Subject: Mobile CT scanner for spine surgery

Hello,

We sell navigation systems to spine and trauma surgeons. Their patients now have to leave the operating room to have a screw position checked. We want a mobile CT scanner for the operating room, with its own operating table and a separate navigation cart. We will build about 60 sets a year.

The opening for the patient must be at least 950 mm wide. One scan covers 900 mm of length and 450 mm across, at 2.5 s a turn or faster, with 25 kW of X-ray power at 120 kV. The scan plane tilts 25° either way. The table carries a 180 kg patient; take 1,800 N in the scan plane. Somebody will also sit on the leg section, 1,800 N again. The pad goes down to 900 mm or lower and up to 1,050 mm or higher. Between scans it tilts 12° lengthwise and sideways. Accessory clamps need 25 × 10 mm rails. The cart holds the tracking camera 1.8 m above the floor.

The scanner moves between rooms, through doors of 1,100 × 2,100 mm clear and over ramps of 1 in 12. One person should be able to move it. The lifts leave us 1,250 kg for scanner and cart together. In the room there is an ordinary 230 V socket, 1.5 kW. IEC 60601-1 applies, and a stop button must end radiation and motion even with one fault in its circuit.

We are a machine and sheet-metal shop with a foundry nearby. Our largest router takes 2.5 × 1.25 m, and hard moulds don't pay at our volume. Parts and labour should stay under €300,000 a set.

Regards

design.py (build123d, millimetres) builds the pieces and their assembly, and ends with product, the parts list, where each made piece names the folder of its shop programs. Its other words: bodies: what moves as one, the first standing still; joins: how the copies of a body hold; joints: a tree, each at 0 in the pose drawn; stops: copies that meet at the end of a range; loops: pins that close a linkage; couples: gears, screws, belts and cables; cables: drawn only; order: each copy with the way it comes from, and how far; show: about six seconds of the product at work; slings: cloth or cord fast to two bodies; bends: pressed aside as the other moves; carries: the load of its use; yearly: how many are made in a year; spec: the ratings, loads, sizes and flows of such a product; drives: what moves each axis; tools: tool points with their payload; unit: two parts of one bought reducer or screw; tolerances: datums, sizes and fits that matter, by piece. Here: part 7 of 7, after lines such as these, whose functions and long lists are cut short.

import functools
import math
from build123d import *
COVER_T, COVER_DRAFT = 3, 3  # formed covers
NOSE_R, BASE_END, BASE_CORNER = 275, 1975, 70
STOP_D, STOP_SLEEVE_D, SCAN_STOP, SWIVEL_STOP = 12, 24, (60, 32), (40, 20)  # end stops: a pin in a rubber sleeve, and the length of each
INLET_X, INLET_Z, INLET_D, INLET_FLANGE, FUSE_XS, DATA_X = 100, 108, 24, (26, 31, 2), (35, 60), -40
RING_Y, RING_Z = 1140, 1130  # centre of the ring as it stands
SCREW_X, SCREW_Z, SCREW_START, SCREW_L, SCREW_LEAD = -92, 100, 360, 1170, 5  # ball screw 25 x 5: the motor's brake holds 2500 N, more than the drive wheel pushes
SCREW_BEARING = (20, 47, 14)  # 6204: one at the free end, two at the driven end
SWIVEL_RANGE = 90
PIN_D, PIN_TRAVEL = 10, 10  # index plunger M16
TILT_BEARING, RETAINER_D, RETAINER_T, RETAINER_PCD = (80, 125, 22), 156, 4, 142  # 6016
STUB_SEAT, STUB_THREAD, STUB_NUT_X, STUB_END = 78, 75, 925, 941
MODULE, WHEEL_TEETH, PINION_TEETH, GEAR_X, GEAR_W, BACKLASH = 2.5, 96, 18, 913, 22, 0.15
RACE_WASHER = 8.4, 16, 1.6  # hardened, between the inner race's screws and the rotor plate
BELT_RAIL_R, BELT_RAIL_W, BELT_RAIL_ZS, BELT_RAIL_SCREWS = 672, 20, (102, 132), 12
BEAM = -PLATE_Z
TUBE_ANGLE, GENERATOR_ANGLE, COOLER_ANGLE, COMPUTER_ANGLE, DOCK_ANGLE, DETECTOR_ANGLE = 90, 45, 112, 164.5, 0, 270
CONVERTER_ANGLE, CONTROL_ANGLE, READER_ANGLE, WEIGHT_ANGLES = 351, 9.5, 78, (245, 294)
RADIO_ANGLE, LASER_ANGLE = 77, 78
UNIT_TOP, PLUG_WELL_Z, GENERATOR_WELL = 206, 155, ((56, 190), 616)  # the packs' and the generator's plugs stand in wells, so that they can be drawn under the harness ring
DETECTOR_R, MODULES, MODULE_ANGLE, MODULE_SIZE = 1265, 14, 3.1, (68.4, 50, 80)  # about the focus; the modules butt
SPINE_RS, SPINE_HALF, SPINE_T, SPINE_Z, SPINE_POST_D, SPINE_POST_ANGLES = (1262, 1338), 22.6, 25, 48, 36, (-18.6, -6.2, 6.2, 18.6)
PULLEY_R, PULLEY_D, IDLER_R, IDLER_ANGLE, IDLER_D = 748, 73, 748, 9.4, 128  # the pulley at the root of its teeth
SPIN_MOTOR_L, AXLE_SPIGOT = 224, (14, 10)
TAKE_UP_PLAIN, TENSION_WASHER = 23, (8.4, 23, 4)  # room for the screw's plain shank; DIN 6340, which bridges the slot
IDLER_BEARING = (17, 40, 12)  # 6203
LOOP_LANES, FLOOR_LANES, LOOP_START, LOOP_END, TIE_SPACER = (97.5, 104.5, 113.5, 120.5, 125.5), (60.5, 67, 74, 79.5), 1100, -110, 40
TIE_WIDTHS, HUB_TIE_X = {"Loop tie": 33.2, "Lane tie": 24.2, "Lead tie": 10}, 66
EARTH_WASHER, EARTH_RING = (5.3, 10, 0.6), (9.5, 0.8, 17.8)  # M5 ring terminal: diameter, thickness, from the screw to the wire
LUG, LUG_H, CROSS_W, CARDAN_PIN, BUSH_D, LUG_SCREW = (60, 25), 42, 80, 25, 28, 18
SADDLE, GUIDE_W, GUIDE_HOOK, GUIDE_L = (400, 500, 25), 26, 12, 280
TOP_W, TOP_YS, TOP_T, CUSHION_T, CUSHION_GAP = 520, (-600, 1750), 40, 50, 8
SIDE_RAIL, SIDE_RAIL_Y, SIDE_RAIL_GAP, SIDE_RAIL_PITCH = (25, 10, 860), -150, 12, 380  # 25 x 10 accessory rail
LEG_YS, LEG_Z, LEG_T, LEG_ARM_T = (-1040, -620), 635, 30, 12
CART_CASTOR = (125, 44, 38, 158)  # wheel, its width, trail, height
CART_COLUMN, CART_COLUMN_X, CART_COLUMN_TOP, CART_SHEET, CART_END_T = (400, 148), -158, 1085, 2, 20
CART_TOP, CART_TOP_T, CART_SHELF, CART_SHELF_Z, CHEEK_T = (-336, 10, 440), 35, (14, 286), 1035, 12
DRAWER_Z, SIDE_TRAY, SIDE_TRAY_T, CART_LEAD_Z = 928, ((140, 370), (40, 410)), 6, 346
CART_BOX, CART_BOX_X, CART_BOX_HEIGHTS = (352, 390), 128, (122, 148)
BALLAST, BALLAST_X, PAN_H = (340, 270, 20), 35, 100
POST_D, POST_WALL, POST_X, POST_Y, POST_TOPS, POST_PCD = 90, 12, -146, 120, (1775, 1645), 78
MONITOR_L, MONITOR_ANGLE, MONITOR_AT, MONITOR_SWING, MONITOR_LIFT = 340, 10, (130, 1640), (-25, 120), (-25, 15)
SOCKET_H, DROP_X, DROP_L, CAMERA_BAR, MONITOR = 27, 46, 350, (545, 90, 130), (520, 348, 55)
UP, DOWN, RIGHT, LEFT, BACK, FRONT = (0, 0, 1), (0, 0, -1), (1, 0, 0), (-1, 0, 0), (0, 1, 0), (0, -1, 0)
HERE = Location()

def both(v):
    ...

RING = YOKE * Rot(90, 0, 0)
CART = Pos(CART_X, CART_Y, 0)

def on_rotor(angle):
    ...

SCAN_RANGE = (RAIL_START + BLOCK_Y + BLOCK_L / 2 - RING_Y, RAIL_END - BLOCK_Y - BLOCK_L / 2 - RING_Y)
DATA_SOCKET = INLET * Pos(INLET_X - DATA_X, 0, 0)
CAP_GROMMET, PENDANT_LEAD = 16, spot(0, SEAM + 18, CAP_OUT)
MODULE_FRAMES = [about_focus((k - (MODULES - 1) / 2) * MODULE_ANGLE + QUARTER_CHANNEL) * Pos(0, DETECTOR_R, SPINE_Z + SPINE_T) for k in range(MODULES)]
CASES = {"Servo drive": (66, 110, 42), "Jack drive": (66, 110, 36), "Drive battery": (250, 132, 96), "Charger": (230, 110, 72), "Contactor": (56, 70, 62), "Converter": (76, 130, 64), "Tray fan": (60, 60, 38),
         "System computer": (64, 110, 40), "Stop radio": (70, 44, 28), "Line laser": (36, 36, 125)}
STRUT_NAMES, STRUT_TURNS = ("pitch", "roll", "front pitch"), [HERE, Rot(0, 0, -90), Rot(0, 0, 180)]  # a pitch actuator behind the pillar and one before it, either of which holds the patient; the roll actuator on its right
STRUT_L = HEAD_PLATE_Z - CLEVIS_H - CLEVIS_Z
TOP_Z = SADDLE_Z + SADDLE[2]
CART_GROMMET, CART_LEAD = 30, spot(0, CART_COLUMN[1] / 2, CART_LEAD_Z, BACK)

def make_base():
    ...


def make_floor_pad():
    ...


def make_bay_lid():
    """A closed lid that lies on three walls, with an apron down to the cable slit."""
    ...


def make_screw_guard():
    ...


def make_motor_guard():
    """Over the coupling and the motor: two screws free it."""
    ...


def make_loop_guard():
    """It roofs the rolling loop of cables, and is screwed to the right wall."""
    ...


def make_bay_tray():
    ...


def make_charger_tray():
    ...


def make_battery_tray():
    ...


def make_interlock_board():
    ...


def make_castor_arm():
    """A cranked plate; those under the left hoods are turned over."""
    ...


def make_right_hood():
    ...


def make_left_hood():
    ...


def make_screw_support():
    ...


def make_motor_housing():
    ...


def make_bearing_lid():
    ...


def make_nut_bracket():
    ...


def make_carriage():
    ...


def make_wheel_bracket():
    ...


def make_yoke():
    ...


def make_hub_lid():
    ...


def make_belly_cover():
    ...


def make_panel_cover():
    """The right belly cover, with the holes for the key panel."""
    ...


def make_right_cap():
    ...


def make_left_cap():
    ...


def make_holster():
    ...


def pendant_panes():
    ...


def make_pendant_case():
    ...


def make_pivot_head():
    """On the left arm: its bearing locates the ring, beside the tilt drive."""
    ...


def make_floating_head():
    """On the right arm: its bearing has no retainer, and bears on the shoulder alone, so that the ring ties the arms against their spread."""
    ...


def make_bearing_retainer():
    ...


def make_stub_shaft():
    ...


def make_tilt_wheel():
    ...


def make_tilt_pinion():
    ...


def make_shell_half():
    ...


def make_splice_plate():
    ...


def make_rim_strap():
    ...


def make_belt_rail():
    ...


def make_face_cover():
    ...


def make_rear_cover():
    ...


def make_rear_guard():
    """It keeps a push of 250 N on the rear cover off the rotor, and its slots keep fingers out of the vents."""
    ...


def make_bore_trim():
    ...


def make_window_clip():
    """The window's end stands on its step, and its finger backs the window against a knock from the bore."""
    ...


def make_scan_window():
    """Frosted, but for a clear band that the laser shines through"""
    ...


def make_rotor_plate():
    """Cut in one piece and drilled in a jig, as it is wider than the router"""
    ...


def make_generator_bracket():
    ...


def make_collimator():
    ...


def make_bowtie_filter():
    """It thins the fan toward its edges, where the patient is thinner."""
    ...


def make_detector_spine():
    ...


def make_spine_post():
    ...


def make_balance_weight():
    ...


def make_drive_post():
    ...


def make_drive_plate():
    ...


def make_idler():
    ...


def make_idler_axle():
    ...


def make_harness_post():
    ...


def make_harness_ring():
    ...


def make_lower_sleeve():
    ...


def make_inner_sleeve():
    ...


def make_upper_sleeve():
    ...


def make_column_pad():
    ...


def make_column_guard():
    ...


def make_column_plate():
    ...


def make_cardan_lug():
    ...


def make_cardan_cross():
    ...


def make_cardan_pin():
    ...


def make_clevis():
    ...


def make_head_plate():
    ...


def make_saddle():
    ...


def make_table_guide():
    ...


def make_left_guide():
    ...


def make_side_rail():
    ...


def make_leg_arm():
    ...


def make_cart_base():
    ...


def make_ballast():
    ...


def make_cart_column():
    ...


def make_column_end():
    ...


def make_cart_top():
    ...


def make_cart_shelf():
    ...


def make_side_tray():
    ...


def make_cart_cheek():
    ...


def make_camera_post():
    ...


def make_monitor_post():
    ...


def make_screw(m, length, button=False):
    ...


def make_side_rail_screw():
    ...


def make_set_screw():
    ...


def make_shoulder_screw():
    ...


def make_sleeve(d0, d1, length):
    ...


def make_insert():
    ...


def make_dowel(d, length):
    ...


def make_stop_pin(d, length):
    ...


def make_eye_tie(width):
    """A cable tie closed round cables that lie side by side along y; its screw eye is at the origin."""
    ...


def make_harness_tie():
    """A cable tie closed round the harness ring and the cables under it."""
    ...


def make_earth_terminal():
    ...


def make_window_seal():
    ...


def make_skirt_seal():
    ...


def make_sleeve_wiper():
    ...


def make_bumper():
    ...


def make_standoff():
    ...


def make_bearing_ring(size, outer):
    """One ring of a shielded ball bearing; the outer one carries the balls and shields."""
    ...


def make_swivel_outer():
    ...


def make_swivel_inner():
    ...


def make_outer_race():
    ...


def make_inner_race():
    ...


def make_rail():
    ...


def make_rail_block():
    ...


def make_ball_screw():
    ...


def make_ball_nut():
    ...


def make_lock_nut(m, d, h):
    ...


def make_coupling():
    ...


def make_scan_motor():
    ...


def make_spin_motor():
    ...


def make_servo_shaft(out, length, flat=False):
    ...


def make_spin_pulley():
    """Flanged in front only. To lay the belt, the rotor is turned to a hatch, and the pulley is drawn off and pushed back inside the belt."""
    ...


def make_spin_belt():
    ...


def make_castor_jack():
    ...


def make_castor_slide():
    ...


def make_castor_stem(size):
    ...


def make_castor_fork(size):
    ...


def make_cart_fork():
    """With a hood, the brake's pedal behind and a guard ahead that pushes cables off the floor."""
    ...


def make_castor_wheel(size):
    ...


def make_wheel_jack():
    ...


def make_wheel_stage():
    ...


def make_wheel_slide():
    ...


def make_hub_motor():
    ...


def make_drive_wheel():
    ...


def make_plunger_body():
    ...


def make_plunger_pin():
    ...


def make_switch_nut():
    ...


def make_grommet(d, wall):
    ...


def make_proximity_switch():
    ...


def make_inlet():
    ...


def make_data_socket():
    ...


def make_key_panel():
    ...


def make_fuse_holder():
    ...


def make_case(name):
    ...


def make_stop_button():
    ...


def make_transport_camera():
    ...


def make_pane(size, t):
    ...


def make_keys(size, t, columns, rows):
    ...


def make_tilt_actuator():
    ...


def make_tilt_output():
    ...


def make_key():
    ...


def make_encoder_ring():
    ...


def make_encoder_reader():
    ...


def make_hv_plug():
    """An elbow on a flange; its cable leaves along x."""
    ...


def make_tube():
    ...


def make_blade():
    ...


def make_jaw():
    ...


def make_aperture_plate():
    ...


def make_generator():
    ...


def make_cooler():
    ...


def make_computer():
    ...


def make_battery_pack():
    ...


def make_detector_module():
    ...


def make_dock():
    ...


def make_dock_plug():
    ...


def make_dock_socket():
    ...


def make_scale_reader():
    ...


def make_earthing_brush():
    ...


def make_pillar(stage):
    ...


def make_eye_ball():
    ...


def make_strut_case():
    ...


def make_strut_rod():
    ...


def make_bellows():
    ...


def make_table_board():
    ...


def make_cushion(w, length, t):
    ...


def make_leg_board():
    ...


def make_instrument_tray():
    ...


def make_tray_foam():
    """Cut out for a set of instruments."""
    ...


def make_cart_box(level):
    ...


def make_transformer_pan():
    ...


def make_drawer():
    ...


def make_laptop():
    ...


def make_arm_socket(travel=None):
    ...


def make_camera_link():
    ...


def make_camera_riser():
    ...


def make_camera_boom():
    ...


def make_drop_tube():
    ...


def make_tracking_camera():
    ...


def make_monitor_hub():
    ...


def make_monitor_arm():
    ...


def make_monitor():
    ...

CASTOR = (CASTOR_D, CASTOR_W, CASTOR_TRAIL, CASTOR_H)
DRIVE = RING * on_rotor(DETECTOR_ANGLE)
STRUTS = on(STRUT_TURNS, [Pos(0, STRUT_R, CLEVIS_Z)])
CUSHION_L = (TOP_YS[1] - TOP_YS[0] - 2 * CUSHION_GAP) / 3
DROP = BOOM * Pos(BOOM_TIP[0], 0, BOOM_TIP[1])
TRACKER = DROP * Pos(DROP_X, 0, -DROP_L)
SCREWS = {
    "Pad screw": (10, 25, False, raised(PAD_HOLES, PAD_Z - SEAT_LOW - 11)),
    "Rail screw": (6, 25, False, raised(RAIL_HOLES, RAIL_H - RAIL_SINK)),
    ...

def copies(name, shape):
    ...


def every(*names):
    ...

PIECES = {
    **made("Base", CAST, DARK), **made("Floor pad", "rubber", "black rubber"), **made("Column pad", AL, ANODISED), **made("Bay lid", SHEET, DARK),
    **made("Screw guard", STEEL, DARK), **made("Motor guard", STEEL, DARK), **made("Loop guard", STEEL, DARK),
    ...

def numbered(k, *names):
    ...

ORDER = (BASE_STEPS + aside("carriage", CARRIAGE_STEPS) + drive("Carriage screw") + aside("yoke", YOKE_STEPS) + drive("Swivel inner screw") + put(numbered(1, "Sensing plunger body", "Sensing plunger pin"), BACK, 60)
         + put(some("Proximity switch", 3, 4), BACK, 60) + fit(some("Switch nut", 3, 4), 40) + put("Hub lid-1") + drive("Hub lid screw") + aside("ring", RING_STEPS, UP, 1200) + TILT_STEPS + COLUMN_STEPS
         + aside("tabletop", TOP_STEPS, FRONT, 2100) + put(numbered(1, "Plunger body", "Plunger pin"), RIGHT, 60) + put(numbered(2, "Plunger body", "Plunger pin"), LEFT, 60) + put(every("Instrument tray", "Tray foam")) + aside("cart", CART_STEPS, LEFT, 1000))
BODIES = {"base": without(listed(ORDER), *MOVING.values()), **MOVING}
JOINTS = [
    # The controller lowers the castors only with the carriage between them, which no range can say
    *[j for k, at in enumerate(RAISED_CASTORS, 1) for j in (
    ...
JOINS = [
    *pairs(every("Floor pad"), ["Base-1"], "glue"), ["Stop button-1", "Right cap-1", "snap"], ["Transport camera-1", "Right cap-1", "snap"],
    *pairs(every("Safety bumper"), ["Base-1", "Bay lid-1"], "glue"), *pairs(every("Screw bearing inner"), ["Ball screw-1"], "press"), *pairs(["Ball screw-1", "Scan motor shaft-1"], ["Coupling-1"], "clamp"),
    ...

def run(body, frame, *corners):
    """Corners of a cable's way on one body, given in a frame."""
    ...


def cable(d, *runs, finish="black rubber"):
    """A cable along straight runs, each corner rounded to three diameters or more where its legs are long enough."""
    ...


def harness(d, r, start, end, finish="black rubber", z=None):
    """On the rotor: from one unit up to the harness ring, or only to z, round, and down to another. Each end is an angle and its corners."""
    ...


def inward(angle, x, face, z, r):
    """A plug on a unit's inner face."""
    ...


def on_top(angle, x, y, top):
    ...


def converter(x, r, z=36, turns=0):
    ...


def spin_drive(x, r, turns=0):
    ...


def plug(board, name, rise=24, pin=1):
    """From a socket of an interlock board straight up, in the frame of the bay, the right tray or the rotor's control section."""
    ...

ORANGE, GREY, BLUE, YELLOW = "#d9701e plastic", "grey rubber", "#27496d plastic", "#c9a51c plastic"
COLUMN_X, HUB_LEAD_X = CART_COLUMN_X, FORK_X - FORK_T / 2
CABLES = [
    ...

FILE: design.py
    harness(7, 613, spin_drive(13.5, 613, 1), (DETECTOR_ANGLE, [(0, PULLEY_R - 44, 20), (0, 668, 20), (0, 650, 150), (0, 613, 185)]), ORANGE),
    harness(6, 574, converter(0, 574, turns=1), (COOLER_ANGLE, [(10, 620, 65), (10, 574, 120)])),
    harness(6, 574, converter(7, 574, 18), inward(COMPUTER_ANGLE, -40, 620, 120, 574)),
    harness(8, 591, inward(COMPUTER_ANGLE, -70, 620, 120, 591), (DETECTOR_ANGLE, [(16, 615, SPINE_Z + 45), (16, 648, SPINE_Z + 45), (16, 648, 160), (16, 591, 175)]), BLUE),
    *[cable(5, run("rotor", DRIVE * a, (-20, 20, MODULE_SIZE[2]), (-20, 20, MODULE_SIZE[2] + 22)), run("rotor", DRIVE * b, (20, 20, MODULE_SIZE[2] + 22), (20, 20, MODULE_SIZE[2])), finish=BLUE) for a, b in zip(MODULE_FRAMES, MODULE_FRAMES[1:])],
    harness(6, 598, converter(-6, 598, 18, 1), inward(DOCK_ANGLE, 0, 620, BEAM, 598), ORANGE, 170),
    harness(4, 614, spin_drive(-10, 614), inward(READER_ANGLE, 0, 626, 190, 614), GREY),
    harness(3, 610.5, spin_drive(-22, 610.5), inward(COMPUTER_ANGLE, 60, 620, 120, 610.5), BLUE),
    harness(4, 595, on_top(LASER_ANGLE, 0, 590, CASES["Line laser"][2]), inward(COMPUTER_ANGLE, 80, 620, 120, 595), GREY),
    # rotor: the computer's control leads to generator, converter and dock
    harness(5, 589.5, inward(COMPUTER_ANGLE, 20, 620, 120, 589.5), on_top(GENERATOR_ANGLE, 72, 585, PLUG_WELL_Z), BLUE),
    harness(4, 582, inward(COMPUTER_ANGLE, -25, 620, 120, 582), converter(34, 582, 18), BLUE),
    harness(4, 564, inward(COMPUTER_ANGLE, -10, 620, 120, 564), inward(DOCK_ANGLE + 360, 12, 620, 20, 564), BLUE),
    # rotor: the stop radio's 24 V; its contacts and the dock's to the board; the board's enable to generator, spin drive and contactors
    harness(4, 619, converter(-35, 619, 46, 1), (RADIO_ANGLE, [(4, 710, 10), (4, 680, 10), (20, 619, 150)]), GREY),
    harness(4, 559, (CONTROL_ANGLE, plug(2, "stop 2", 16)), inward(DOCK_ANGLE, -12, 620, 20, 559), YELLOW, 58),
    harness(4, 568.5, (CONTROL_ANGLE, plug(2, "stop")), (RADIO_ANGLE, [(-14, 710, 10), (-14, 680, 10), (-50, 660, 60), (-50, 610, 170), (-50, 568.5, 200)]), YELLOW),
    harness(4, 607, (CONTROL_ANGLE, plug(2, "enable")), on_top(GENERATOR_ANGLE, 100, 599, PLUG_WELL_Z), YELLOW),
    cable(4, run("rotor", RING * on_rotor(CONTROL_ANGLE), *plug(2, "enable 2", 56), (-23, 720, 74), (-23, 720, CASES["Servo drive"][2])), finish=YELLOW),
    harness(4, 578, (CONTROL_ANGLE, plug(2, "enable 3")), converter(-20, 578, 26, 1), YELLOW, 84),
    harness(4, 586, (CONTROL_ANGLE, [*plug(2, "supply"), (-29, 600, 46)]), converter(-32, 586, 18, 1), GREY, 70),
    harness(4, 564, (CONTROL_ANGLE, plug(2, "bus")), inward(COMPUTER_ANGLE, 40, 620, 120, 564), GREY),
    # cart: mains, then computer to laptop, monitor, camera and scanner
    cable(8, run("base", CART, (BALLAST_X - BALLAST[0] / 2 - 15, 60, 110), (-230, 60, 110), (-330, 60, 4), (-900, -150, 4))),
    cable(7, run("base", CART, (BALLAST_X - BALLAST[0] / 2 - 15, 0, 130), (COLUMN_X - 20, 0, 150), (COLUMN_X, 0, 190), (COLUMN_X, 0, CART_LEAD_Z - 6), (CART_BOX_X - CART_BOX[0] / 2, 0, CART_LEAD_Z - 6))),
    cable(6, run("base", CART, (60, CART_BOX[1] / 2, 290), (60, 235, 290), (60, 235, 400), (60, CART_BOX[1] / 2, 400))),
    *[cable(5, run("base", CART, (CART_BOX_X - CART_BOX[0] / 2, y, CART_LEAD_Z + 6), (COLUMN_X, y, CART_LEAD_Z + 6), (COLUMN_X, y, 900), (POST_X, post, CART_COLUMN_TOP - 40), (POST_X, post, top))) for y, post, top in zip(both(4), both(POST_Y), POST_TOPS)],
    cable(5, run("drop tube", DROP, (DROP_X - 23, 0, -130), (-30, 30, -130)), run("tracking camera", TRACKER, (-45, 75, 170), (-20, 75, CAMERA_BAR[2] - 10))),
    cable(5, run("tracking camera", TRACKER, (80, 75, CAMERA_BAR[2] - 8), (100, 75, 185), (160, 75, 185), (160, 75, CAMERA_BAR[2] - 10))),
    cable(5, run("base", CART, (120, CART_BOX[1] / 2, 450), (120, 250, 450), (120, 250, 1120), (240, 185, 1090), (240, 150, CART_SHELF_Z + 30))),
    cable(6, run("base", CART, (200, CART_BOX[1] / 2, 420), (200, 270, 420), (150, 420, 3), (-20, 1150, 3), (-290, 1500, 3), (-420, 2300, 3), (-200, 3000, 3)), run("base", HERE, (-300, BASE_END + 200, 3), (DATA_X, BASE_END + 160, 40)), run("base", DATA_SOCKET, (0, 0, 70), (0, 0, -10)), finish=GREY),
]

product = {
    "name": "Mobile intraoperative CT scanner with navigation cart",
    "yearly": 60,
    "pieces": PIECES,
    "bodies": BODIES,
    "joins": JOINS,
    "joints": JOINTS,
    "stops": [{"joint": "scan", "at": SCAN_RANGE[0], "between": ["Rail block-1", "Scan stop sleeve-1"]}, {"joint": "scan", "at": SCAN_RANGE[1], "between": ["Rail block-2", "Scan stop sleeve-2"]},
              {"joint": "swivel", "at": SWIVEL_RANGE, "between": ["Yoke-1", "Swivel stop sleeve-1"]}, {"joint": "swivel", "at": -SWIVEL_RANGE, "between": ["Yoke-1", "Swivel stop sleeve-2"]},
              {"joint": "tabletop", "at": 0, "between": ["Table stop pin-1", "Head plate-1"]}],

    "loops": [{"between": [f"{axis} rod", "table head"], "type": "ball", "at": list((at * Pos(0, 0, STRUT_L)).position), "axis": list(UP)} for axis, at in zip(STRUT_NAMES, STRUTS)],
    "couples": [{"follows": "ball screw", "drive": "scan", "ratio": -360 / SCREW_LEAD, "between": ["Ball screw-1", "Ball nut-1"], "unit": True},
                {"follows": "tilt pinion", "drive": "tilt", "ratio": -WHEEL_TEETH / PINION_TEETH, "between": ["Tilt pinion-1", "Tilt wheel-1"]},
                {"follows": "spin pulley", "drive": "spin", "between": ["Spin pulley-1", "Belt rail-1"], "belt": "Spin belt-1"},  # it grips the smooth rail by its tension
                {"follows": "wheel stage", "drive": "wheel drop", "ratio": 0.5, "between": ["Wheel stage-1", "Wheel slide-1"], "unit": True},
                {"follows": "pillar middle", "drive": "table lift", "ratio": 0.5, "between": ["Pillar middle-1", "Pillar top-1"], "unit": True}],
    "slings": [["Bellows-1", "pillar top", "table head"]],  # it folds and stretches, and stops nothing
    "bends": [["Bellows-1", copy] for copy in every("Table guide", "Left guide", "Saddle")],  # cloth that is pushed in at full tilt
    # The jacks, the dock, the pillar and the struts have no brake: they hold by their self-locking screws
    "drives": [*[{"joint": f"base lift {k}", "by": numbered(k, "Castor jack", "Castor slide"), "rated": 4000, "peak": 5000, "speed": 5, "brake": True} for k in range(1, 5)],
               {"joint": "wheel drop", "by": ["Wheel jack-1", "Wheel slide-1"], "rated": 4000, "peak": 5000, "speed": 5, "brake": True},
               {"joint": "transport wheel", "by": ["Hub motor-1", "Drive wheel-1"], "rated": 77, "peak": 150, "speed": 490, "brake": True},
               {"joint": "scan", "by": ["Scan motor-1", "Scan motor shaft-1"], "rated": 1400, "peak": 2100, "speed": 80, "brake": True},  # the peak is the drive's current limit
               {"joint": "tilt", "by": ["Tilt actuator-1", "Tilt output-1"], "rated": 290, "peak": 480, "speed": 2, "brake": True},
               {"joint": "spin", "by": ["Spin motor-1", "Spin motor shaft-1"], "rated": 140, "peak": 300, "speed": 190, "brake": True},
               {"joint": "dock", "by": ["Dock-1", "Dock plug-1"], "rated": 150, "peak": 200, "speed": 15, "brake": True},
               {"joint": "table lift", "by": ["Pillar foot-1", "Pillar top-1"], "rated": 4000, "peak": 5000, "speed": 20, "brake": True},
               {"joint": "table pitch", "by": ["Strut case-1", "Strut rod-1"], "rated": 2840, "peak": 3400, "speed": 2, "brake": True},  # with the front strut: the column's controller keeps their encoders within 0.05 mm, which their disc springs take up with 750 N
               {"joint": "table roll", "by": ["Strut case-2", "Strut rod-2"], "rated": 1420, "peak": 1700, "speed": 2, "brake": True}],
    "tools": [{"on": "Table board-1", "at": [0, RING_Y, TOP_Z + TOP_T], "payload_kg": 180}],  # the patient's trunk in the ring
    "carries": [{"on": ["Table board-1"], "newtons": 1800}],
    # The pivot heads and the table's guides are lined up and screwed down, and their dowel holes then reamed through both pieces
    "tolerances": {"together": [["Yoke", "Pivot head"], ["Yoke", "Floating head"], ["Saddle", "Table guide"], ["Saddle", "Left guide"]]},
    "cables": CABLES,
    "order": ORDER,
    "show": [{"move": {"table lift": 250, "swivel latch": PIN_TRAVEL, "camera swing": -25, "camera pan": 20}, "seconds": 0.9}, {"move": {"swivel": 20, "table roll": 6}, "seconds": 0.8},
             {"move": {"swivel": 0, "table roll": 0, "table pitch": 4, "scan": -400, "tilt": 20}, "seconds": 1.3}, {"move": {"swivel latch": 0, "table pitch": 0, "tilt": 0}, "seconds": 0.7},
             {"move": {"scan": 450, "spin": 360}, "seconds": 2.3, "steady": True}],
    "spec": {"grams": 1120000, "volts": 230, "watts": 1500,  # about 1000 kg of scanner and an estimated 120 kg of cart
             "loads": [{"on": "Table board-1", "newtons": 1800, "way": list(DOWN), "at": [0, RING_Y, TOP_Z + TOP_T]}, {"on": "Leg board-1", "newtons": 1800, "way": list(DOWN), "at": [0, sum(LEG_YS) / 2, LEG_Z + LEG_T]}]},
}


if __name__ == "__main__":
    assembly = Compound(children=[
        *copies("Base", make_base()),  # Base
        *copies("Floor pad", make_floor_pad()),  # Floor pad
        *copies("Column pad", make_column_pad()),  # Column pad
        *copies("Bay lid", make_bay_lid()),  # Bay lid
        *copies("Screw guard", make_screw_guard()),  # Screw guard
        *copies("Motor guard", make_motor_guard()),  # Motor guard
        *copies("Loop guard", make_loop_guard()),  # Loop guard
        *copies("Bay tray", make_bay_tray()),  # Bay tray
        *copies("Charger tray", make_charger_tray()),  # Charger tray
        *copies("Battery tray", make_battery_tray()),  # Battery tray
        *copies("Interlock board", make_interlock_board()),  # Interlock board
        *copies("Castor arm", make_castor_arm()),  # Castor arm
        *copies("Right hood", make_right_hood()),  # Right hood
        *copies("Left hood", make_left_hood()),  # Left hood
        *copies("Screw support", make_screw_support()),  # Screw support
        *copies("Motor housing", make_motor_housing()),  # Motor housing
        *copies("Bearing lid", make_bearing_lid()),  # Bearing lid
        *copies("Nut bracket", make_nut_bracket()),  # Nut bracket
        *copies("Carriage", make_carriage()),  # Carriage
        *copies("Wheel bracket", make_wheel_bracket()),  # Wheel bracket
        *copies("Yoke", make_yoke()),  # Yoke
        *copies("Hub lid", make_hub_lid()),  # Hub lid
        *copies("Belly cover", make_belly_cover()),  # Belly cover
        *copies("Panel cover", make_panel_cover()),  # Panel cover
        *copies("Right cap", make_right_cap()),  # Right cap
        *copies("Left cap", make_left_cap()),  # Left cap
        *copies("Holster", make_holster()),  # Holster
        *copies("Pendant case", make_pendant_case()),  # Pendant case
        *copies("Pivot head", make_pivot_head()),  # Pivot head
        *copies("Floating head", make_floating_head()),  # Floating head
        *copies("Bearing retainer", make_bearing_retainer()),  # Bearing retainer
        *copies("Stub shaft", make_stub_shaft()),  # Stub shaft
        *copies("Tilt wheel", make_tilt_wheel()),  # Tilt wheel
        *copies("Tilt pinion", make_tilt_pinion()),  # Tilt pinion
        *copies("Shell half", make_shell_half()),  # Shell half
        *copies("Belt rail", make_belt_rail()),  # Belt rail
        *copies("Face cover", make_face_cover()),  # Face cover
        *copies("Rear cover", make_rear_cover()),  # Rear cover
        *copies("Rear guard", make_rear_guard()),  # Rear guard
        *copies("Window clip", make_window_clip()),  # Window clip
        *copies("Splice plate", make_splice_plate()),  # Splice plate
        *copies("Rim strap", make_rim_strap()),  # Rim strap
        *copies("Bowtie filter", make_bowtie_filter()),  # Bowtie filter
        *copies("Bore trim", make_bore_trim()),  # Bore trim
        *copies("Scan window", make_scan_window()),  # Scan window
        *copies("Rotor plate", make_rotor_plate()),  # Rotor plate
        *copies("Generator bracket", make_generator_bracket()),  # Generator bracket
        *copies("Collimator", make_collimator()),  # Collimator
        *copies("Detector spine", make_detector_spine()),  # Detector spine
        *copies("Spine post", make_spine_post()),  # Spine post
        *copies("Balance weight", make_balance_weight()),  # Balance weight
        *copies("Drive post", make_drive_post()),  # Drive post
        *copies("Drive plate", make_drive_plate()),  # Drive plate
        *copies("Idler", make_idler()),  # Idler
        *copies("Idler axle", make_idler_axle()),  # Idler axle
        *copies("Harness post", make_harness_post()),  # Harness post
        *copies("Harness ring", make_harness_ring()),  # Harness ring
        *copies("Lower sleeve", make_lower_sleeve()),  # Lower sleeve
        *copies("Inner sleeve", make_inner_sleeve()),  # Inner sleeve
        *copies("Upper sleeve", make_upper_sleeve()),  # Upper sleeve
        *copies("Column guard", make_column_guard()),  # Column guard
        *copies("Column plate", make_column_plate()),  # Column plate
        *copies("Cardan lug", make_cardan_lug()),  # Cardan lug
        *copies("Cardan cross", make_cardan_cross()),  # Cardan cross
        *copies("Cardan pin", make_cardan_pin()),  # Cardan pin
        *copies("Clevis", make_clevis()),  # Clevis
        *copies("Head plate", make_head_plate()),  # Head plate
        *copies("Saddle", make_saddle()),  # Saddle
        *copies("Table guide", make_table_guide()),  # Table guide
        *copies("Left guide", make_left_guide()),  # Left guide
        *copies("Side rail", make_side_rail()),  # Side rail
        *copies("Leg arm", make_leg_arm()),  # Leg arm
        *copies("Cart base", make_cart_base()),  # Cart base
        *copies("Ballast", make_ballast()),  # Ballast
        *copies("Cart column", make_cart_column()),  # Cart column
        *copies("Column end", make_column_end()),  # Column end
        *copies("Cart top", make_cart_top()),  # Cart top
        *copies("Cart shelf", make_cart_shelf()),  # Cart shelf
        *copies("Cart cheek", make_cart_cheek()),  # Cart cheek
        *copies("Side tray", make_side_tray()),  # Side tray
        *copies("Camera post", make_camera_post()),  # Camera post
        *copies("Monitor post", make_monitor_post()),  # Monitor post
        *copies("Rail", make_rail()),  # Rail
        *copies("Rail block", make_rail_block()),  # Rail block
        *copies("Ball screw", make_ball_screw()),  # Ball screw
        *copies("Ball nut", make_ball_nut()),  # Ball nut
        *copies("Screw bearing inner", make_bearing_ring(SCREW_BEARING, False)),  # Screw bearing inner
        *copies("Screw bearing outer", make_bearing_ring(SCREW_BEARING, True)),  # Screw bearing outer
        *copies("Idler bearing inner", make_bearing_ring(IDLER_BEARING, False)),  # Idler bearing inner
        *copies("Idler bearing outer", make_bearing_ring(IDLER_BEARING, True)),  # Idler bearing outer
        *copies("Screw lock nut", make_lock_nut(20, 32, 16)),  # Screw lock nut
        *copies("Coupling", make_coupling()),  # Coupling
        *copies("Scan motor", make_scan_motor()),  # Scan motor
        *copies("Scan motor shaft", make_servo_shaft(34, 140)),  # Scan motor shaft
        *copies("Castor jack", make_castor_jack()),  # Castor jack
        *copies("Castor slide", make_castor_slide()),  # Castor slide
        *copies("Castor stem", make_castor_stem(CASTOR)),  # Castor stem
        *copies("Castor fork", make_castor_fork(CASTOR)),  # Castor fork
        *copies("Castor wheel", make_castor_wheel(CASTOR)),  # Castor wheel
        *copies("Wheel jack", make_wheel_jack()),  # Wheel jack
        *copies("Wheel stage", make_wheel_stage()),  # Wheel stage
        *copies("Wheel slide", make_wheel_slide()),  # Wheel slide
        *copies("Hub motor", make_hub_motor()),  # Hub motor
        *copies("Drive wheel", make_drive_wheel()),  # Drive wheel
        *copies("Swivel outer ring", make_swivel_outer()),  # Swivel outer ring
        *copies("Swivel inner ring", make_swivel_inner()),  # Swivel inner ring
        *copies("Plunger body", make_plunger_body()),  # Plunger body
        *copies("Plunger pin", make_plunger_pin()),  # Plunger pin
        *copies("Sensing plunger body", make_plunger_body()),  # Sensing plunger body
        *copies("Sensing plunger pin", make_plunger_pin()),  # Sensing plunger pin
        *copies("Proximity switch", make_proximity_switch()),  # Proximity switch
        *copies("Latch switch", make_proximity_switch()),  # Latch switch
        *copies("Safety bumper", make_bumper()),  # Safety bumper
        *copies("Mains inlet", make_inlet()),  # Mains inlet
        *copies("Data socket", make_data_socket()),  # Data socket
        *copies("Key panel", make_key_panel()),  # Key panel
        *copies("Fuse holder", make_fuse_holder()),  # Fuse holder
        *copies("Servo drive", make_case("Servo drive")),  # Servo drive
        *copies("Jack drive", make_case("Jack drive")),  # Jack drive
        *copies("Drive battery", make_case("Drive battery")),  # Drive battery
        *copies("Charger", make_case("Charger")),  # Charger
        *copies("Contactor", make_case("Contactor")),  # Contactor
        *copies("Converter", make_case("Converter")),  # Converter
        *copies("Tray fan", make_case("Tray fan")),  # Tray fan
        *copies("System computer", make_case("System computer")),  # System computer
        *copies("Stop radio", make_case("Stop radio")),  # Stop radio
        *copies("Line laser", make_case("Line laser")),  # Line laser
        *copies("Standoff", make_standoff()),  # Standoff
        *copies("Switch nut", make_switch_nut()),  # Switch nut
        *copies("Cap grommet", make_grommet(CAP_GROMMET, COVER_T)),  # Cap grommet
        *copies("Cart grommet", make_grommet(CART_GROMMET, CART_SHEET)),  # Cart grommet
        *copies("Head dowel", make_dowel(8, 24)),  # Head dowel
        *copies("Race dowel", make_dowel(8, 30)),  # Race dowel
        *copies("Shell dowel", make_dowel(8, 24)),  # Shell dowel
        *copies("Guide dowel", make_dowel(8, 24)),  # Guide dowel
        *copies("Tube dowel", make_dowel(8, 30)),  # Tube dowel
        *copies("Spine dowel", make_dowel(10, 80)),  # Spine dowel
        *copies("Port dowel", make_dowel(6, 55)),  # Port dowel
        *copies("Clevis dowel", make_dowel(8, 20)),  # Clevis dowel
        *copies("Tension washer", make_sleeve(*TENSION_WASHER)),  # Tension washer
        *copies("Race washer", make_sleeve(*RACE_WASHER)),  # Race washer
        *copies("Table stop pin", make_stop_pin(10, 40)),  # Table stop pin
        *copies("Scan stop pin", make_stop_pin(STOP_D, SCAN_STOP[0])),  # Scan stop pin
        *copies("Swivel stop pin", make_stop_pin(STOP_D, SWIVEL_STOP[0])),  # Swivel stop pin
        *copies("Scan stop sleeve", make_sleeve(STOP_D, STOP_SLEEVE_D, SCAN_STOP[1])),  # Scan stop sleeve
        *copies("Swivel stop sleeve", make_sleeve(STOP_D, STOP_SLEEVE_D, SWIVEL_STOP[1])),  # Swivel stop sleeve
        *copies("Window seal", make_window_seal()),  # Window seal
        *copies("Window tape", make_window_seal()),  # Window tape
        *copies("Skirt seal", make_skirt_seal()),  # Skirt seal
        *copies("Sleeve wiper", make_sleeve_wiper()),  # Sleeve wiper
        *copies("Loop tie", make_eye_tie(TIE_WIDTHS["Loop tie"])),  # Loop tie
        *copies("Lane tie", make_eye_tie(TIE_WIDTHS["Lane tie"])),  # Lane tie
        *copies("Lead tie", make_eye_tie(TIE_WIDTHS["Lead tie"])),  # Lead tie
        *copies("Harness tie", make_harness_tie()),  # Harness tie
        *copies("Tie spacer", make_sleeve(5.3, 10, TIE_SPACER)),  # Tie spacer
        *copies("Earth terminal", make_earth_terminal()),  # Earth terminal
        *copies("Earth washer", make_sleeve(*EARTH_WASHER)),  # Earth washer
        *copies("Side rail screw", make_side_rail_screw()),  # Side rail screw
        *copies("Holster insert", make_insert()),  # Holster insert
        *copies("Set screw", make_set_screw()),  # Set screw
        *copies("Tilt bearing inner", make_bearing_ring(TILT_BEARING, False)),  # Tilt bearing inner
        *copies("Tilt bearing outer", make_bearing_ring(TILT_BEARING, True)),  # Tilt bearing outer
        *copies("Stub key", make_key()),  # Stub key
        *copies("Stub nut", make_lock_nut(STUB_THREAD, 98, 13)),  # Stub nut
        *copies("Tilt actuator", make_tilt_actuator()),  # Tilt actuator
        *copies("Tilt output", make_tilt_output()),  # Tilt output
        *copies("Pinion washer", make_sleeve(6.6, 28, 2)),  # Pinion washer
        *copies("Idler washer", make_sleeve(8.4, 22, 1.6)),  # Idler washer
        *copies("Encoder ring", make_encoder_ring()),  # Encoder ring
        *copies("Encoder reader", make_encoder_reader()),  # Encoder reader
        *copies("Stop button", make_stop_button()),  # Stop button
        *copies("Transport camera", make_transport_camera()),  # Transport camera
        *copies("Pendant screen", make_pane(*pendant_panes()[0][::2])),  # Pendant screen
        *copies("Pendant keys", make_keys(*pendant_panes()[1][::2], 4, 2)),  # Pendant keys
        *copies("Outer race", make_outer_race()),  # Outer race
        *copies("Inner race", make_inner_race()),  # Inner race
        *copies("Ring scale", make_sleeve(2 * (BELT_RAIL_R - BELT_RAIL_W) - 2, 2 * (BELT_RAIL_R - BELT_RAIL_W) - 0.04, 14)),  # Ring scale
        *copies("Scale reader", make_scale_reader()),  # Scale reader
        *copies("Earthing brush", make_earthing_brush()),  # Earthing brush
        *copies("X-ray tube", make_tube()),  # X-ray tube
        *copies("Blade", make_blade()),  # Blade
        *copies("Jaw", make_jaw()),  # Jaw
        *copies("Aperture plate", make_aperture_plate()),  # Aperture plate
        *copies("Generator", make_generator()),  # Generator
        *copies("High-voltage plug", make_hv_plug()),  # High-voltage plug
        *copies("Tube cooler", make_cooler()),  # Tube cooler
        *copies("Rotor computer", make_computer()),  # Rotor computer
        *copies("Battery pack", make_battery_pack()),  # Battery pack
        *copies("Detector module", make_detector_module()),  # Detector module
        *copies("Dock", make_dock()),  # Dock
        *copies("Dock plug", make_dock_plug()),  # Dock plug
        *copies("Dock socket", make_dock_socket()),  # Dock socket
        *copies("Spin motor", make_spin_motor()),  # Spin motor
        *copies("Spin motor shaft", make_servo_shaft(45, SPIN_MOTOR_L, True)),  # Spin motor shaft
        *copies("Spin pulley", make_spin_pulley()),  # Spin pulley
        *copies("Spin belt", make_spin_belt()),  # Spin belt
        *copies("Pillar foot", make_pillar(0)),  # Pillar foot
        *copies("Pillar middle", make_pillar(1)),  # Pillar middle
        *copies("Pillar top", make_pillar(2)),  # Pillar top
        *copies("Strut case", make_strut_case()),  # Strut case
        *copies("Strut rod", make_strut_rod()),  # Strut rod
        *copies("Eye ball", make_eye_ball()),  # Eye ball
        *copies("Cardan bush", make_sleeve(CARDAN_PIN + 0.03, BUSH_D + 0.02, LUG[1])),  # Cardan bush
        *copies("Clevis pin", make_shoulder_screw()),  # Clevis pin
        *copies("Bellows", make_bellows()),  # Bellows
        *copies("Column keypad", make_keys((200, 84), 3, 5, 2)),  # Column keypad
        *copies("Table board", make_table_board()),  # Table board
        *copies("Leg board", make_leg_board()),  # Leg board
        *copies("Cushion", make_cushion(TOP_W, CUSHION_L, CUSHION_T)),  # Cushion
        *copies("Leg cushion", make_cushion(SADDLE[0] - 10, LEG_YS[1] - LEG_YS[0] - 10, 35)),  # Leg cushion
        *copies("Rail spacer", make_sleeve(6.4, 16, SIDE_RAIL_GAP)),  # Rail spacer
        *copies("Instrument tray", make_instrument_tray()),  # Instrument tray
        *copies("Tray foam", make_tray_foam()),  # Tray foam
        *copies("Cart castor stem", make_castor_stem(CART_CASTOR)),  # Cart castor stem
        *copies("Cart castor fork", make_cart_fork()),  # Cart castor fork
        *copies("Cart castor wheel", make_castor_wheel(CART_CASTOR)),  # Cart castor wheel
        *copies("Transformer pan", make_transformer_pan()),  # Transformer pan
        *copies("Backup supply", make_cart_box(0)),  # Backup supply
        *copies("Cart computer", make_cart_box(1)),  # Cart computer
        *copies("Drawer", make_drawer()),  # Drawer
        *copies("Laptop", make_laptop()),  # Laptop
        *copies("Laptop screen", make_pane((261, 237), 2)),  # Laptop screen
        *copies("Camera socket", make_arm_socket()),  # Camera socket
        *copies("Camera link", make_camera_link()),  # Camera link
        *copies("Camera riser", make_camera_riser()),  # Camera riser
        *copies("Camera boom", make_camera_boom()),  # Camera boom
        *copies("Drop tube", make_drop_tube()),  # Drop tube
        *copies("Tracking camera", make_tracking_camera()),  # Tracking camera
        *copies("Monitor socket", make_arm_socket(MONITOR_SWING)),  # Monitor socket
        *copies("Monitor hub", make_monitor_hub()),  # Monitor hub
        *copies("Monitor arm", make_monitor_arm()),  # Monitor arm
        *copies("Monitor", make_monitor()),  # Monitor
        *copies("Monitor screen", make_pane((MONITOR[0] - 43, MONITOR[1] - 43), 2)),  # Monitor screen
        *copies("Pad screw", make_screw(*SCREWS["Pad screw"][:3])),  # Pad screw
        *copies("Rail screw", make_screw(*SCREWS["Rail screw"][:3])),  # Rail screw
        *copies("Jack screw", make_screw(*SCREWS["Jack screw"][:3])),  # Jack screw
        *copies("Castor arm screw", make_screw(*SCREWS["Castor arm screw"][:3])),  # Castor arm screw
        *copies("Hood screw", make_screw(*SCREWS["Hood screw"][:3])),  # Hood screw
        *copies("Support screw", make_screw(*SCREWS["Support screw"][:3])),  # Support screw
        *copies("Bearing lid screw", make_screw(*SCREWS["Bearing lid screw"][:3])),  # Bearing lid screw
        *copies("Scan motor screw", make_screw(*SCREWS["Scan motor screw"][:3])),  # Scan motor screw
        *copies("Ball nut screw", make_screw(*SCREWS["Ball nut screw"][:3])),  # Ball nut screw
        *copies("Inlet screw", make_screw(*SCREWS["Inlet screw"][:3])),  # Inlet screw
        *copies("Coupling screw", make_screw(*SCREWS["Coupling screw"][:3])),  # Coupling screw
        *copies("Bay tray screw", make_screw(*SCREWS["Bay tray screw"][:3])),  # Bay tray screw
        *copies("Bay lid screw", make_screw(*SCREWS["Bay lid screw"][:3])),  # Bay lid screw
        *copies("Unit screw", make_screw(*SCREWS["Unit screw"][:3])),  # Unit screw
        *copies("Board screw", make_screw(*SCREWS["Board screw"][:3])),  # Board screw
        *copies("Carriage screw", make_screw(*SCREWS["Carriage screw"][:3])),  # Carriage screw
        *copies("Wheel jack screw", make_screw(*SCREWS["Wheel jack screw"][:3])),  # Wheel jack screw
        *copies("Wheel bracket screw", make_screw(*SCREWS["Wheel bracket screw"][:3])),  # Wheel bracket screw
        *copies("Hub screw", make_screw(*SCREWS["Hub screw"][:3])),  # Hub screw
        *copies("Swivel outer screw", make_screw(*SCREWS["Swivel outer screw"][:3])),  # Swivel outer screw
        *copies("Swivel inner screw", make_screw(*SCREWS["Swivel inner screw"][:3])),  # Swivel inner screw
        *copies("Tray screw", make_screw(*SCREWS["Tray screw"][:3])),  # Tray screw
        *copies("Belly screw", make_screw(*SCREWS["Belly screw"][:3])),  # Belly screw
        *copies("Hub lid screw", make_screw(*SCREWS["Hub lid screw"][:3])),  # Hub lid screw
        *copies("Head screw", make_screw(*SCREWS["Head screw"][:3])),  # Head screw
        *copies("Retainer screw", make_screw(*SCREWS["Retainer screw"][:3])),  # Retainer screw
        *copies("Actuator screw", make_screw(*SCREWS["Actuator screw"][:3])),  # Actuator screw
        *copies("Pinion screw", make_screw(*SCREWS["Pinion screw"][:3])),  # Pinion screw
        *copies("Reader screw", make_screw(*SCREWS["Reader screw"][:3])),  # Reader screw
        *copies("Cap screw", make_screw(*SCREWS["Cap screw"][:3])),  # Cap screw
        *copies("Holster screw", make_screw(*SCREWS["Holster screw"][:3])),  # Holster screw
        *copies("Stub screw", make_screw(*SCREWS["Stub screw"][:3])),  # Stub screw
        *copies("Belt rail screw", make_screw(*SCREWS["Belt rail screw"][:3])),  # Belt rail screw
        *copies("Outer race screw", make_screw(*SCREWS["Outer race screw"][:3])),  # Outer race screw
        *copies("Skirt screw", make_screw(*SCREWS["Skirt screw"][:3])),  # Skirt screw
        *copies("Loop guard screw", make_screw(*SCREWS["Loop guard screw"][:3])),  # Loop guard screw
        *copies("Head unit screw", make_screw(*SCREWS["Head unit screw"][:3])),  # Head unit screw
        *copies("Panel screw", make_screw(*SCREWS["Panel screw"][:3])),  # Panel screw
        *copies("Splice screw", make_screw(*SCREWS["Splice screw"][:3])),  # Splice screw
        *copies("Strap screw", make_screw(*SCREWS["Strap screw"][:3])),  # Strap screw
        *copies("Clip screw", make_screw(*SCREWS["Clip screw"][:3])),  # Clip screw
        *copies("Take-up screw", make_screw(*SCREWS["Take-up screw"][:3])),  # Take-up screw
        *copies("Inner race screw", make_screw(*SCREWS["Inner race screw"][:3])),  # Inner race screw
        *copies("Rotor M8 screw", make_screw(*SCREWS["Rotor M8 screw"][:3])),  # Rotor M8 screw
        *copies("Rotor M6 screw", make_screw(*SCREWS["Rotor M6 screw"][:3])),  # Rotor M6 screw
        *copies("Rotor M4 screw", make_screw(*SCREWS["Rotor M4 screw"][:3])),  # Rotor M4 screw
        *copies("Spine screw", make_screw(*SCREWS["Spine screw"][:3])),  # Spine screw
        *copies("Module screw", make_screw(*SCREWS["Module screw"][:3])),  # Module screw
        *copies("Collimator screw", make_screw(*SCREWS["Collimator screw"][:3])),  # Collimator screw
        *copies("Generator side screw", make_screw(*SCREWS["Generator side screw"][:3])),  # Generator side screw
        *copies("Generator foot screw", make_screw(*SCREWS["Generator foot screw"][:3])),  # Generator foot screw
        *copies("High-voltage plug screw", make_screw(*SCREWS["High-voltage plug screw"][:3])),  # High-voltage plug screw
        *copies("Weight screw", make_screw(*SCREWS["Weight screw"][:3])),  # Weight screw
        *copies("Long weight screw", make_screw(*SCREWS["Long weight screw"][:3])),  # Long weight screw
        *copies("Drive plate screw", make_screw(*SCREWS["Drive plate screw"][:3])),  # Drive plate screw
        *copies("Spin motor screw", make_screw(*SCREWS["Spin motor screw"][:3])),  # Spin motor screw
        *copies("Idler screw", make_screw(*SCREWS["Idler screw"][:3])),  # Idler screw
        *copies("Tension screw", make_screw(*SCREWS["Tension screw"][:3])),  # Tension screw
        *copies("Harness screw", make_screw(*SCREWS["Harness screw"][:3])),  # Harness screw
        *copies("Dock socket screw", make_screw(*SCREWS["Dock socket screw"][:3])),  # Dock socket screw
        *copies("Tie screw", make_screw(*SCREWS["Tie screw"][:3])),  # Tie screw
        *copies("Deck tie screw", make_screw(*SCREWS["Deck tie screw"][:3])),  # Deck tie screw
        *copies("Earth screw", make_screw(*SCREWS["Earth screw"][:3])),  # Earth screw
        *copies("Pillar foot screw", make_screw(*SCREWS["Pillar foot screw"][:3])),  # Pillar foot screw
        *copies("Pillar head screw", make_screw(*SCREWS["Pillar head screw"][:3])),  # Pillar head screw
        *copies("Pitch lug screw", make_screw(*SCREWS["Pitch lug screw"][:3])),  # Pitch lug screw
        *copies("Roll lug screw", make_screw(*SCREWS["Roll lug screw"][:3])),  # Roll lug screw
        *copies("Low clevis screw", make_screw(*SCREWS["Low clevis screw"][:3])),  # Low clevis screw
        *copies("Top clevis screw", make_screw(*SCREWS["Top clevis screw"][:3])),  # Top clevis screw
        *copies("Sleeve screw", make_screw(*SCREWS["Sleeve screw"][:3])),  # Sleeve screw
        *copies("Guide screw", make_screw(*SCREWS["Guide screw"][:3])),  # Guide screw
        *copies("Saddle screw", make_screw(*SCREWS["Saddle screw"][:3])),  # Saddle screw
        *copies("Leg arm screw", make_screw(*SCREWS["Leg arm screw"][:3])),  # Leg arm screw
        *copies("Ballast screw", make_screw(*SCREWS["Ballast screw"][:3])),  # Ballast screw
        *copies("Cart box screw", make_screw(*SCREWS["Cart box screw"][:3])),  # Cart box screw
        *copies("Column end screw", make_screw(*SCREWS["Column end screw"][:3])),  # Column end screw
        *copies("Cart column screw", make_screw(*SCREWS["Cart column screw"][:3])),  # Cart column screw
        *copies("Post screw", make_screw(*SCREWS["Post screw"][:3])),  # Post screw
        *copies("Socket screw", make_screw(*SCREWS["Socket screw"][:3])),  # Socket screw
        *copies("Cheek screw", make_screw(*SCREWS["Cheek screw"][:3])),  # Cheek screw
        *copies("Drawer screw", make_screw(*SCREWS["Drawer screw"][:3])),  # Drawer screw
        *copies("Side tray screw", make_screw(*SCREWS["Side tray screw"][:3])),  # Side tray screw
        *copies("Laptop screw", make_screw(*SCREWS["Laptop screw"][:3])),  # Laptop screw
        *copies("Monitor screw", make_screw(*SCREWS["Monitor screw"][:3])),  # Monitor screw
    ])
